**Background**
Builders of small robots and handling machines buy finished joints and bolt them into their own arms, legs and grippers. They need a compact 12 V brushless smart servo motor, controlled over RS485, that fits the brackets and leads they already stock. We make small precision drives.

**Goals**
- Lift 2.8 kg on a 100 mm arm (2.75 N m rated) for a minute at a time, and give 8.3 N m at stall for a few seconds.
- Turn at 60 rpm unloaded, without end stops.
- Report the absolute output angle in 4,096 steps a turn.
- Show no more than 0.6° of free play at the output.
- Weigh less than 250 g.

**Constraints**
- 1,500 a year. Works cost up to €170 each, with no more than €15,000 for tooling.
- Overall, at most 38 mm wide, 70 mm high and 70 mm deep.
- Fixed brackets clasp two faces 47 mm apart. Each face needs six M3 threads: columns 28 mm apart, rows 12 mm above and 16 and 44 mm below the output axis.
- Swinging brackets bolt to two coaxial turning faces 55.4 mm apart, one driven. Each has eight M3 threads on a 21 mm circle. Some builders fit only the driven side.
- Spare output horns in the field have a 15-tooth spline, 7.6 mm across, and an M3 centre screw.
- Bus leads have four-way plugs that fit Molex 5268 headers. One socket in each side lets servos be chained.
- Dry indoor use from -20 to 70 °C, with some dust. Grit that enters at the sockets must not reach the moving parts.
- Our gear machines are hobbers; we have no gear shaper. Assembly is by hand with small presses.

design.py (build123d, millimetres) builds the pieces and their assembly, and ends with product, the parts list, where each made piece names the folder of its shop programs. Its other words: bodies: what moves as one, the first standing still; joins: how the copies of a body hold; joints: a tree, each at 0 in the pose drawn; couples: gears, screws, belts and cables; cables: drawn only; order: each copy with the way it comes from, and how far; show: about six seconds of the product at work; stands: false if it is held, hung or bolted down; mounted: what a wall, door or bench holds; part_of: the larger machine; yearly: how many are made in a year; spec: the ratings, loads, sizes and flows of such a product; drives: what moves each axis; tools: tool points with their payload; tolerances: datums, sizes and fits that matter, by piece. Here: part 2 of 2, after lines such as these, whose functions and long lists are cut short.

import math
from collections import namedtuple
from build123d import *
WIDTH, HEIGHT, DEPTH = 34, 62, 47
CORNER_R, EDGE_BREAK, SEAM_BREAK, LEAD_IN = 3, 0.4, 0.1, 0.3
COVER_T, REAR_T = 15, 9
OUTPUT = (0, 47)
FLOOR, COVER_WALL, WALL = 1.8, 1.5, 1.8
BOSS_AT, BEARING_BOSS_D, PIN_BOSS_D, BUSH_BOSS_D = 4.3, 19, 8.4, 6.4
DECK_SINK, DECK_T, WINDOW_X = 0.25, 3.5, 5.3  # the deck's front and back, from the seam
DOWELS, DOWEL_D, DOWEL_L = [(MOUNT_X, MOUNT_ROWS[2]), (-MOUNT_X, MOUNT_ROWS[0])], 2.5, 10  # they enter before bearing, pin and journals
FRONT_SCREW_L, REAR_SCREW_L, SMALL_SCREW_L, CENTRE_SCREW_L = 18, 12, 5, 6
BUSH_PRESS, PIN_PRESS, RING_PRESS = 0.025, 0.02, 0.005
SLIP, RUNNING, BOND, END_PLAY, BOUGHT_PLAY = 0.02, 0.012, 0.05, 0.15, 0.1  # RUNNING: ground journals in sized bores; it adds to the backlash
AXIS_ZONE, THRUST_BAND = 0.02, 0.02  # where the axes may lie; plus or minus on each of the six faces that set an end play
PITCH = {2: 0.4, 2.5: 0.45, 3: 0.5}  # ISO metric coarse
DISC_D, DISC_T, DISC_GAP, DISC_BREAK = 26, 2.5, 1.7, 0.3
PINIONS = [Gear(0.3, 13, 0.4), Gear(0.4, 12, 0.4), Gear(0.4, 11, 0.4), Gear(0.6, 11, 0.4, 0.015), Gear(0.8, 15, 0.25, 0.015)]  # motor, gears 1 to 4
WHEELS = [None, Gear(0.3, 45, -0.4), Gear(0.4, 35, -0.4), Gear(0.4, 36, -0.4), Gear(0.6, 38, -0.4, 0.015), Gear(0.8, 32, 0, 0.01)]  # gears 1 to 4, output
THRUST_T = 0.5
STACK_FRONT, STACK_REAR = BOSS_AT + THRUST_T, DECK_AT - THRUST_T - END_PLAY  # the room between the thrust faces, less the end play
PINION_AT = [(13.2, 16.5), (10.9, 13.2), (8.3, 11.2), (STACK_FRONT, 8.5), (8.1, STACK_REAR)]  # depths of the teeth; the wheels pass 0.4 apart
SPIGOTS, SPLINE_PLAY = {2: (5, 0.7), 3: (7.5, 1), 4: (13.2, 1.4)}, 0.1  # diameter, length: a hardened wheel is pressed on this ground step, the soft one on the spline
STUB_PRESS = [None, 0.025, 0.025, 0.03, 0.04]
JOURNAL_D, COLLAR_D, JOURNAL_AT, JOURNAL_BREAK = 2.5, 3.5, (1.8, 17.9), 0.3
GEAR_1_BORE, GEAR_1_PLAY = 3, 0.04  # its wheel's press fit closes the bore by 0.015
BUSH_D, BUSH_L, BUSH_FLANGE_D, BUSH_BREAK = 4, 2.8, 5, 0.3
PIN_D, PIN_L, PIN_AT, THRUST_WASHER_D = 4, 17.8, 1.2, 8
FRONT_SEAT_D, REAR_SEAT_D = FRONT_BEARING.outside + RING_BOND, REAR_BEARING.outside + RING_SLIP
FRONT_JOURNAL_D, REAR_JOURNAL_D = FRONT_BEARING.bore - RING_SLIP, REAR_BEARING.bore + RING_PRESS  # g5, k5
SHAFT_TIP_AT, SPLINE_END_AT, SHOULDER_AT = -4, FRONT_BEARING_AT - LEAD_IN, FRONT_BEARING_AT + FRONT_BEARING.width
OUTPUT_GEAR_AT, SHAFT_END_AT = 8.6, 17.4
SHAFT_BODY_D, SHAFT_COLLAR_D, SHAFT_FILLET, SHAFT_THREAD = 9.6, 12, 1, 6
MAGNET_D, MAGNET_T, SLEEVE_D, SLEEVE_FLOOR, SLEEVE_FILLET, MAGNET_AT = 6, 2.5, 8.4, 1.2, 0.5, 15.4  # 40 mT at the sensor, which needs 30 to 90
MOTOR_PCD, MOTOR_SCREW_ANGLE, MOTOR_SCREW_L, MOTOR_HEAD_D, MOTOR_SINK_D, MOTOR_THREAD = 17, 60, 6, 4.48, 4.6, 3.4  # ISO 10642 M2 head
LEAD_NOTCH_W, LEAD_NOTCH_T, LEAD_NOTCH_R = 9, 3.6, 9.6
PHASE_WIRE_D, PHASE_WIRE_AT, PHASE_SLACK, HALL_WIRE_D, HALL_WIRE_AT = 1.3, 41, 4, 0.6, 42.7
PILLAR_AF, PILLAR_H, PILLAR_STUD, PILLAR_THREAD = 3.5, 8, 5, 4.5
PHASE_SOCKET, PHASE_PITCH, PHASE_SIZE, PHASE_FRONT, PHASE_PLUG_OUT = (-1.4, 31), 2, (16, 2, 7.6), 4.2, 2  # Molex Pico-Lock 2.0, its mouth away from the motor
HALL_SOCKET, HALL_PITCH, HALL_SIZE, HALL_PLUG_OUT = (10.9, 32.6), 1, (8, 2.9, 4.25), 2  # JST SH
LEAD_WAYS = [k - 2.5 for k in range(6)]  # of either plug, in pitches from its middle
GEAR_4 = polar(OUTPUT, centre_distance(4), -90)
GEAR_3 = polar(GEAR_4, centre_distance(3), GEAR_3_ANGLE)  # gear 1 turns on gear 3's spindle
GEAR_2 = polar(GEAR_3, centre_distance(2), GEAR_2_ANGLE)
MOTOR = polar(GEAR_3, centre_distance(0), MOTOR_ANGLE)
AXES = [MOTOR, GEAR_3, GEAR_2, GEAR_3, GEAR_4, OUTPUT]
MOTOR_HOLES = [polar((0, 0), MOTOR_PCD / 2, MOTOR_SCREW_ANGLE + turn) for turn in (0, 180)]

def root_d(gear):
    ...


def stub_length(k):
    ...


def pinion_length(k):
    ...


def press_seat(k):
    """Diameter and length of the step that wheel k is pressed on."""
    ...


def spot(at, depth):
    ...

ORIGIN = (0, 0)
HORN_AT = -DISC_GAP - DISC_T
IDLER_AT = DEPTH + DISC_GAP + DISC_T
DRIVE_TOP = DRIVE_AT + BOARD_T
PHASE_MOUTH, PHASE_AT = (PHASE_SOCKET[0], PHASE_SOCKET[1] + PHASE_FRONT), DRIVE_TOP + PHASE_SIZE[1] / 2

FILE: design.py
# ---------------------------------------------------------------- product

ALUMINIUM, CASE_STEEL, TOUGH_STEEL = "aluminium 6061-T6", "case-hardening steel 16MnCr5", "alloy steel 42CrMo4"
BLACK_ANODISED = "#1e1f22 anodised aluminium"
MOTOR_NAME = "coreless brushless motor 22 x 25 mm, 12 V, 7.9 A and 47 mN m stall, 15300 rpm, with Hall sensors and a winding thermistor"
SOCKET_NAME = "Molex Mini-SPOX 5268-04A right-angle header, 4 ways, 2.5 mm"
RATED_NM, STALL_NM, SPEED = 2.75, 8.3, 360
FRONT, REAR, UP, DOWN = [0, -1, 0], [0, 1, 0], [0, 0, 1], [0, 0, -1]
GEAR_BODIES = ["motor rotor", "gear 1", "gear 2", "gear 3", "gear 4", "output"]
PINION_COPIES = ["Motor pinion-1", "First pinion-1", "Second pinion shaft-1", "Third pinion shaft-1", "Fourth pinion-1"]
WHEEL_COPIES = ["Motor rotor-1", "First wheel-1", "Second wheel-1", "Third wheel-1", "Fourth wheel-1", "Output shaft-1"]


def made(name, material, finish):
    return {name: {"folder": name.lower().replace(" ", "_"), "material": material, "finish": finish}}


def copies(name, count):
    return [f"{name}-{k + 1}" for k in range(count)]


def put(names, way=FRONT, travel=25):
    return {"put": [names] if isinstance(names, str) else names, "from": way, "travel": travel}


def gear_steps(k):
    """Wheel k is pressed on its pinion, and the pair goes into the cover."""
    return [{"group": GEAR_BODIES[k], "steps": [{"put": [PINION_COPIES[k]]}, put(WHEEL_COPIES[k], FRONT if k == 4 else REAR)]}, put("@" + GEAR_BODIES[k], REAR)]


def thread(male, d, start, end):
    return {"male": male, "d": d, "pitch": PITCH[d], "from": start, "to": end}


def limits(datums, *features):
    return {"general": "ISO 2768-fH", "datums": datums, "features": [*features]}


def fit(at, z, d, size, position=AXIS_ZONE):
    return {"at": [*at, z], "d": d, "size": size, "position": position}


def thrust_face(*point):
    return {"at": [*point], "place": THRUST_BAND}


def case_limits(seam, floor, way, bearing_d, pin_d, *more):
    """Seats and thrust faces of the gear room in either part, from the seam and the first dowel; way leads into the metal."""
    seats = [(OUTPUT, bearing_d), (GEAR_4, pin_d), (GEAR_3, BUSH_D), (GEAR_2, BUSH_D), *more]
    return limits([[WIDTH / 2 - COVER_WALL / 2, HEIGHT / 4, seam], [*DOWELS[0], seam + way]],
                  *[fit(at, floor + way, d, "H6") for at, d in seats], thrust_face(GEAR_4[0] + PIN_BOSS_D / 2 - 1, GEAR_4[1], floor))


def pinion_limits(k, radius, first, last, *running):
    """The wheel's seat, the thrust faces, and the bore or journals."""
    d, length = press_seat(k)
    return limits([[radius, 0, first]], fit(ORIGIN, length / 2, d, "js6"), thrust_face(radius, 0, last), *[fit(ORIGIN, *face) for face in running])


def journal_fits(k):
    return [(depth - PINION_AT[k][1], JOURNAL_D - RUNNING, "h5") for depth in (JOURNAL_AT[0] + 1, JOURNAL_AT[1] - 1)]


def wheel_limits(k):
    d, length = press_seat(k)
    return limits([[root_d(WHEELS[k]) / 2 - 1, 0, 0]], fit(ORIGIN, length / 2, d - STUB_PRESS[k], "H7", 0.03))


def phase_wire(way, colour):
    """From the motor's rear cap past the socket, and in a loop back to the plug: the slack lets the plug be drawn."""
    x, plug_end, radius = PHASE_MOUTH[0] + way * PHASE_PITCH, PHASE_MOUTH[1] + PHASE_PLUG_OUT, (PHASE_WIRE_AT - PHASE_AT) / 2
    start, turn = (MOTOR[0] + way * (PHASE_WIRE_D + BOUGHT_PLAY), MOTOR[1] + LEAD_NOTCH_R), plug_end + PHASE_SLACK
    stops = [(start, PHASE_WIRE_AT, UP), ((x, turn), PHASE_WIRE_AT, UP), ((x, turn + radius), PHASE_AT + radius, FRONT),
             ((x, turn), PHASE_AT, DOWN), ((x, plug_end), PHASE_AT, DOWN)]
    return {"d": PHASE_WIRE_D, "finish": f"{colour} plastic", "through": [["case", spot(at, depth), heading] for at, depth, heading in stops]}


def hall_wire(way, colour):
    """From the motor's rear cap over the phase wires to the top-entry plug."""
    start = spot((MOTOR[0] - way * HALL_PITCH, MOTOR[1] + LEAD_NOTCH_R), HALL_WIRE_AT)
    end = spot((HALL_SOCKET[0], HALL_SOCKET[1] + way * HALL_PITCH), DRIVE_TOP + HALL_SIZE[2] + HALL_PLUG_OUT)
    middle = spot(((MOTOR[0] + HALL_SOCKET[0]) / 2 + 1, HALL_SOCKET[1] + way * HALL_PITCH), HALL_WIRE_AT)
    return {"d": HALL_WIRE_D, "finish": f"{colour} plastic", "through": [["case", start, UP], ["case", middle, [1, 0, 0]], ["case", end, FRONT]]}


product = {
    "name": "Brushless smart servo motor, a single-axis robot joint actuator",
    "yearly": 1500,
    "pieces": {
        **made("Gear cover", ALUMINIUM, BLACK_ANODISED),
        **made("Middle case", ALUMINIUM, BLACK_ANODISED),
        **made("Rear cover", ALUMINIUM, BLACK_ANODISED),
        **made("Deck shield", "stainless steel 304", "blackened steel"),
        **made("Horn", ALUMINIUM, "aluminium"),
        **made("Idler disc", ALUMINIUM, "aluminium"),
        **made("Horn washer", "stainless steel 303", "stainless steel"),
        **made("Idler washer", "stainless steel 303", "stainless steel"),
        **made("Idler bush", "phosphor bronze", "bronze"),
        **made("Gear bush", "phosphor bronze", "bronze"),
        **made("Magnet sleeve", "brass C360", "brass"),
        **made("Output shaft", CASE_STEEL, "steel"),
        **made("Fourth pinion", CASE_STEEL, "steel"),
        **made("Fourth wheel", CASE_STEEL, "steel"),
        **made("Third pinion shaft", CASE_STEEL, "steel"),
        **made("Third wheel", CASE_STEEL, "steel"),
        **made("Second pinion shaft", CASE_STEEL, "steel"),
        **made("Second wheel", CASE_STEEL, "steel"),
        **made("First pinion", CASE_STEEL, "steel"),
        **made("First wheel", TOUGH_STEEL, "steel"),
        **made("Motor pinion", CASE_STEEL, "steel"),
        **made("Control board", "FR4", "green plastic"),
        **made("Drive board", "FR4", "green plastic"),
        "Front case screw": {"bought": f"ISO4762 M2x{FRONT_SCREW_L}", "finish": "stainless steel"},
        "Rear case screw": {"bought": f"ISO4762 M2x{REAR_SCREW_L}", "finish": "stainless steel"},
        "Horn screw, thread lock": {"bought": f"ISO7045 M3x{CENTRE_SCREW_L}", "finish": "stainless steel"},
        "Idler screw, thread lock": {"bought": f"ISO7045 M2.5x{CENTRE_SCREW_L}", "finish": "stainless steel"},
        "Motor screw, thread lock": {"bought": f"ISO10642 M2x{MOTOR_SCREW_L}"},
        "Board screw, thread lock": {"bought": f"ISO7045 M2x{SMALL_SCREW_L}"},
        "Dowel": {"bought": f"ISO2338 {DOWEL_D}x{DOWEL_L}"},
        "Gear pin": {"bought": f"hardened and ground needle roller DIN 5402 {PIN_D} x {PIN_L}", "material": "bearing steel 100Cr6", "finish": "steel"},
        "Thrust washer": {"bought": f"shim ring DIN 988 {PIN_D} x {THRUST_WASHER_D} x {THRUST_T}", "material": "spring steel", "finish": "steel"},
        "Front bearing inner ring": {"bought": "ball bearing 688ZZ W4 8 x 16 x 4", "material": "bearing steel 100Cr6", "finish": "steel", "grams": 0.9},
        "Front bearing outer ring": {"bought": "ball bearing 688ZZ W4 8 x 16 x 4", "material": "bearing steel 100Cr6", "finish": "steel", "grams": 2.2},
        "Rear bearing inner ring": {"bought": "flanged ball bearing F6800ZZ 10 x 19 x 5", "material": "bearing steel 100Cr6", "finish": "steel", "grams": 1.7},
        "Rear bearing outer ring": {"bought": "flanged ball bearing F6800ZZ 10 x 19 x 5", "material": "bearing steel 100Cr6", "finish": "steel", "grams": 4.2},
        "Encoder magnet": {"bought": f"neodymium magnet N35SH {MAGNET_D} x {MAGNET_T}, magnetised across its diameter, 150 C",
                           "material": "NdFeB", "finish": "chrome", "grams": 0.5},
        "Motor stator": {"bought": MOTOR_NAME, "material": "steel", "finish": "steel", "grams": 33,
                         "threads": [thread(False, 2, [*at, 0], [*at, -MOTOR_THREAD]) for at in MOTOR_HOLES]},
        "Motor rotor": {"bought": MOTOR_NAME, "material": "steel", "finish": "steel", "grams": 14},
        "Board pillar, thread lock": {
            "bought": f"hexagon pillar M2 x {PILLAR_H}, male and female", "material": "brass C360", "finish": "brass",
            "threads": [thread(True, 2, [0, 0, 0], [0, 0, -PILLAR_STUD]), thread(False, 2, [0, 0, PILLAR_H], [0, 0, PILLAR_H - PILLAR_THREAD])]},
        "Bus socket": {"bought": SOCKET_NAME, "material": "PA6", "finish": "#d9d0a3 plastic", "grams": 0.3},
        "Bus socket pin": {"bought": SOCKET_NAME, "material": "brass C260", "finish": "chrome"},
        "Board header": {"bought": "pin header 2 x 10, 2 mm, 3 A a pin", "material": "PA6-GF30", "finish": "black plastic", "grams": 0.6},
        "Board receptacle": {"bought": "header receptacle 2 x 10, 2 mm, 3 A a pin", "material": "PA6-GF30", "finish": "black plastic", "grams": 0.7},
        "Phase socket": {"bought": "Molex Pico-Lock 205338-0006 header, 4.5 A a contact", "material": "PA6-GF30", "finish": "black plastic", "grams": 0.4},
        "Phase plug": {"bought": "Molex Pico-Lock 205341-0206 plug, 4.5 A a contact", "material": "PA6", "finish": "black plastic", "grams": 0.3},
        "Hall socket": {"bought": "JST SH BM06B-SRSS-TB header", "material": "PA6", "finish": "white plastic", "grams": 0.1},
        "Hall plug": {"bought": "JST SH SHR-06V-S-B plug", "material": "PA6", "finish": "white plastic", "grams": 0.1},
    },
    "bodies": {
        "case": ["Middle case-1"],
        "output": ["Output shaft-1", "Front bearing inner ring-1", "Rear bearing inner ring-1", "Magnet sleeve-1", "Encoder magnet-1",
                   "Horn-1", "Horn washer-1", "Horn screw, thread lock-1"],
        "idler": ["Idler disc-1", "Idler bush-1"],
        **{GEAR_BODIES[k]: [PINION_COPIES[k], WHEEL_COPIES[k]] for k in range(5)},
    },
    "joins": [
        *[[PINION_COPIES[k], WHEEL_COPIES[k], "press"] for k in range(1, 5)],  # the splines carry the torque
        *[[PINION_COPIES[k], WHEEL_COPIES[k], "glue"] for k in SPIGOTS],  # retaining compound fills the splines' play, and holds the wheels on
        ["Motor pinion-1", "Motor rotor-1", "glue"],  # retaining compound, here as everywhere of a 180 C grade; the flat carries the torque
        *[[name, "Middle case-1", "press"] for name in ("Gear bush-1", "Gear bush-2", *copies("Dowel", 2))],
        ["Deck shield-1", "Middle case-1", "glue"],  # a flange sealant, round both windows
        *[[name, "Gear cover-1", "press"] for name in ("Gear pin-1", "Gear bush-3", "Gear bush-4")],
        ["Front bearing outer ring-1", "Gear cover-1", "glue"],  # retaining compound
        *[[name, "Output shaft-1", "press"] for name in ("Rear bearing inner ring-1", "Horn-1")],
        ["Magnet sleeve-1", "Output shaft-1", "glue"], ["Encoder magnet-1", "Magnet sleeve-1", "glue"],
        ["Idler bush-1", "Idler disc-1", "press"],
        *[[name, "Control board-1", "solder"] for name in ("Board header-1", *copies("Bus socket", 2))],  # by their pins
        *[[name, "Drive board-1", "solder"] for name in ("Board receptacle-1", "Phase socket-1", "Hall socket-1")],  # by their pins and tabs
        ["Phase plug-1", "Phase socket-1", "snap"], ["Hall plug-1", "Hall socket-1", "snap"],  # the Hall plug has a friction lock
    ],
    "joints": [
        {"name": "output", "type": "hinge", "on": "case", "moves": "output", "at": spot(OUTPUT, OUTPUT_GEAR_AT), "axis": FRONT},
        {"name": "idler", "type": "hinge", "on": "case", "moves": "idler", "at": spot(OUTPUT, IDLER_AT - DISC_T / 2), "axis": FRONT},  # the user's bracket turns it
        *[{"name": GEAR_BODIES[k], "type": "hinge", "on": "case", "moves": GEAR_BODIES[k], "at": spot(AXES[k], PINION_AT[k][1]), "axis": FRONT}
          for k in range(4, -1, -1)],  # gear 1 runs on gear 3's spindle and not in the case
    ],
    # Power runs the other way, from the motor to the output
    "couples": [{"follows": GEAR_BODIES[k], "drive": GEAR_BODIES[k + 1], "ratio": -WHEELS[k + 1].teeth / PINIONS[k].teeth,
                 "between": [PINION_COPIES[k], WHEEL_COPIES[k + 1]]} for k in range(4, -1, -1)],
    "drives": [{"joint": "output", "by": ["Motor stator-1", "Motor rotor-1"], "rated": RATED_NM, "peak": STALL_NM, "speed": SPEED, "brake": False}],
    "tools": [{"on": "Horn-1", "at": spot(OUTPUT, HORN_AT), "payload_kg": 2.8}],  # the load hangs on the user's arm, 100 from the axis
    # Rails: 12 V from the host through either bus socket, 2.7 A lifting the rated load and 7.9 A at stall; through a time-lag fuse,
    #   past a 600 W surge diode, and on to the drive board by four header pins a pole.
    #   3.3 V, 35 mA from the control board's regulator; 5 V, 15 mA from the drive board's regulator.
    # Motor: three MOSFET half bridges with gate drivers on the drive board, by two contacts (9 A) and two 22 AWG wires a phase.
    # Hall sensors and winding thermistor: 5 V, ground and four signals by the Hall socket and six 30 AWG wires, to the controller's inputs.
    # Encoder: AS5600 on the control board, facing the magnet, on the controller's I2C.
    # Shunt: to the controller's ADC, and to its comparator, which breaks the PWM without the firmware's help.
    # There is no brake, fan or stop input: the host cuts the 12 V. The firmware, which is not part of this design, cuts the drive when
    #   the winding is hot, and shorts the windings then and when the rail rises, so that a falling load's energy stays in the motor.
    "cables": [*map(phase_wire, LEAD_WAYS, ("blue", "blue", "red", "red", "yellow", "yellow")),
               *map(hall_wire, LEAD_WAYS, ("red", "black", "white", "yellow", "green", "blue"))],
    "tolerances": {
        "Gear cover": case_limits(-COVER_T, -BOSS_AT, 1, FRONT_SEAT_D, PIN_D - PIN_PRESS),
        "Middle case": case_limits(0, -DECK_SINK, -1, REAR_SEAT_D, PIN_D + SLIP, *[(at, DOWEL_D - PIN_PRESS) for at in DOWELS]),
        "Output shaft": limits([[SHAFT_BODY_D / 2 - LEAD_IN, 0, -SHOULDER_AT]],
                               fit(ORIGIN, 1 - SHOULDER_AT, FRONT_JOURNAL_D, "js5"), fit(ORIGIN, 1 - SHAFT_END_AT, REAR_JOURNAL_D, "js5")),
        "Gear bush": limits([[(BUSH_D + BUSH_FLANGE_D) / 4, 0, 0]], thrust_face(BUSH_D / 2, 0, -THRUST_T),
                            fit(ORIGIN, 1, JOURNAL_D, "H6"), fit(ORIGIN, 1, BUSH_D + BUSH_PRESS, "h6")),
        "First pinion": pinion_limits(1, GEAR_1_BORE / 2 + LEAD_IN, -pinion_length(1), stub_length(1), (0, GEAR_1_BORE, "H6")),
        "Second pinion shaft": pinion_limits(2, (JOURNAL_D + COLLAR_D) / 4, STACK_FRONT - PINION_AT[2][1], STACK_REAR - PINION_AT[2][1], *journal_fits(2)),
        "Third pinion shaft": pinion_limits(3, BUSH_D / 2, -pinion_length(3), stub_length(3), *journal_fits(3)),
        "Fourth pinion": pinion_limits(4, PIN_D / 2 + 1, -pinion_length(4), stub_length(4), (0, PIN_D + RUNNING, "H6")),
        **{WHEEL_COPIES[k].removesuffix("-1"): wheel_limits(k) for k in (1, 2, 3, 4)},
    },
    "order": [
        {"put": ["Gear cover-1"]},  # face down in a nest, so that each gear goes onto an axle or into a bush that is there already
        put(["Gear pin-1", "Gear bush-3", "Gear bush-4"], REAR),  # pin and dowels are pressed to a stop sleeve; the bushes are reamed again in place
        put(["Front bearing inner ring-1", "Front bearing outer ring-1"], REAR),
        put("Thrust washer-2", REAR),
        *gear_steps(4),
        {"group": "output", "steps": [
            {"put": ["Output shaft-1"]}, put(["Rear bearing inner ring-1", "Rear bearing outer ring-1"], REAR),
            put("Magnet sleeve-1", REAR), put("Encoder magnet-1", REAR)]},
        put("@output", REAR),
        *gear_steps(3), *gear_steps(2), *gear_steps(1),
        put("Thrust washer-1", REAR),  # teeth, pin and journals have NLGI 2 synthetic grease with MoS2; with oil the train does not reach its stall torque
        {"group": "middle", "steps": [
            {"put": ["Middle case-1"]}, put(["Gear bush-1", "Gear bush-2", *copies("Dowel", 2)]),
            {"group": "motor", "steps": [{"put": ["Motor stator-1", "Motor rotor-1"]}, put("Motor pinion-1")]},
            put("@motor", REAR, 35),  # with heat-sink compound on its face and in the cradle
            put(copies("Motor screw, thread lock", 2)), put("Deck shield-1")]},
        put("@middle", REAR),
        put(copies("Front case screw", 4)),
        {"group": "control", "steps": [
            {"put": ["Control board-1"]},
            *[put([f"Bus socket-{side + 1}", *copies("Bus socket pin", 8)[4 * side:4 * side + 4]]) for side in (0, 1)],
            put("Board header-1", REAR)]},
        put("@control", REAR, 35),
        put(["Board screw, thread lock-1", *copies("Board pillar, thread lock", 2)], REAR),
        {"group": "drive", "steps": [{"put": ["Drive board-1"]}, put("Board receptacle-1"), put(["Phase socket-1", "Hall socket-1"], REAR)]},
        put("@drive", REAR),
        put(["Board screw, thread lock-2", "Board screw, thread lock-3"], REAR),
        {"put": ["Phase plug-1"], "path": [[0, 0, 6], [0, 25, 0]]},
        put("Hall plug-1", REAR),
        put("Rear cover-1", REAR),
        put(copies("Rear case screw", 5), REAR),
        {"group": "idler", "steps": [{"put": ["Idler disc-1"]}, put("Idler bush-1")]},
        put("@idler", REAR), put("Idler washer-1", REAR), put("Idler screw, thread lock-1", REAR),
        put("Horn-1"), put("Horn washer-1"), put("Horn screw, thread lock-1"),
    ],
    "show": [{"move": {"output": 90}, "seconds": 1}, {"move": {"output": -90}, "seconds": 1.5},
             {"move": {"output": 360}, "seconds": 2, "steady": True}, {"move": {"output": 0}, "seconds": 1.5}],
    "part_of": "robot", "stands": False, "mounted": ["Gear cover-1", "Rear cover-1"],  # in use it is bolted down by the M3 holes in its faces
    "spec": {
        "size": [WIDTH, None, HEIGHT], "grams": 215, "volts": 12, "celsius": [-20, 70],
        "watts": 32,  # lifting the rated load, which the closed case bears for some minutes unless its mount takes the heat away
        "mates": [["Horn-1", "PCD 21"], ["Idler disc-1", "PCD 21"], ["Gear cover-1", "holes 28"], ["Rear cover-1", "holes 28"]],
        "loads": [{"joint": "output", "newton_metres": STALL_NM}],
    },
}
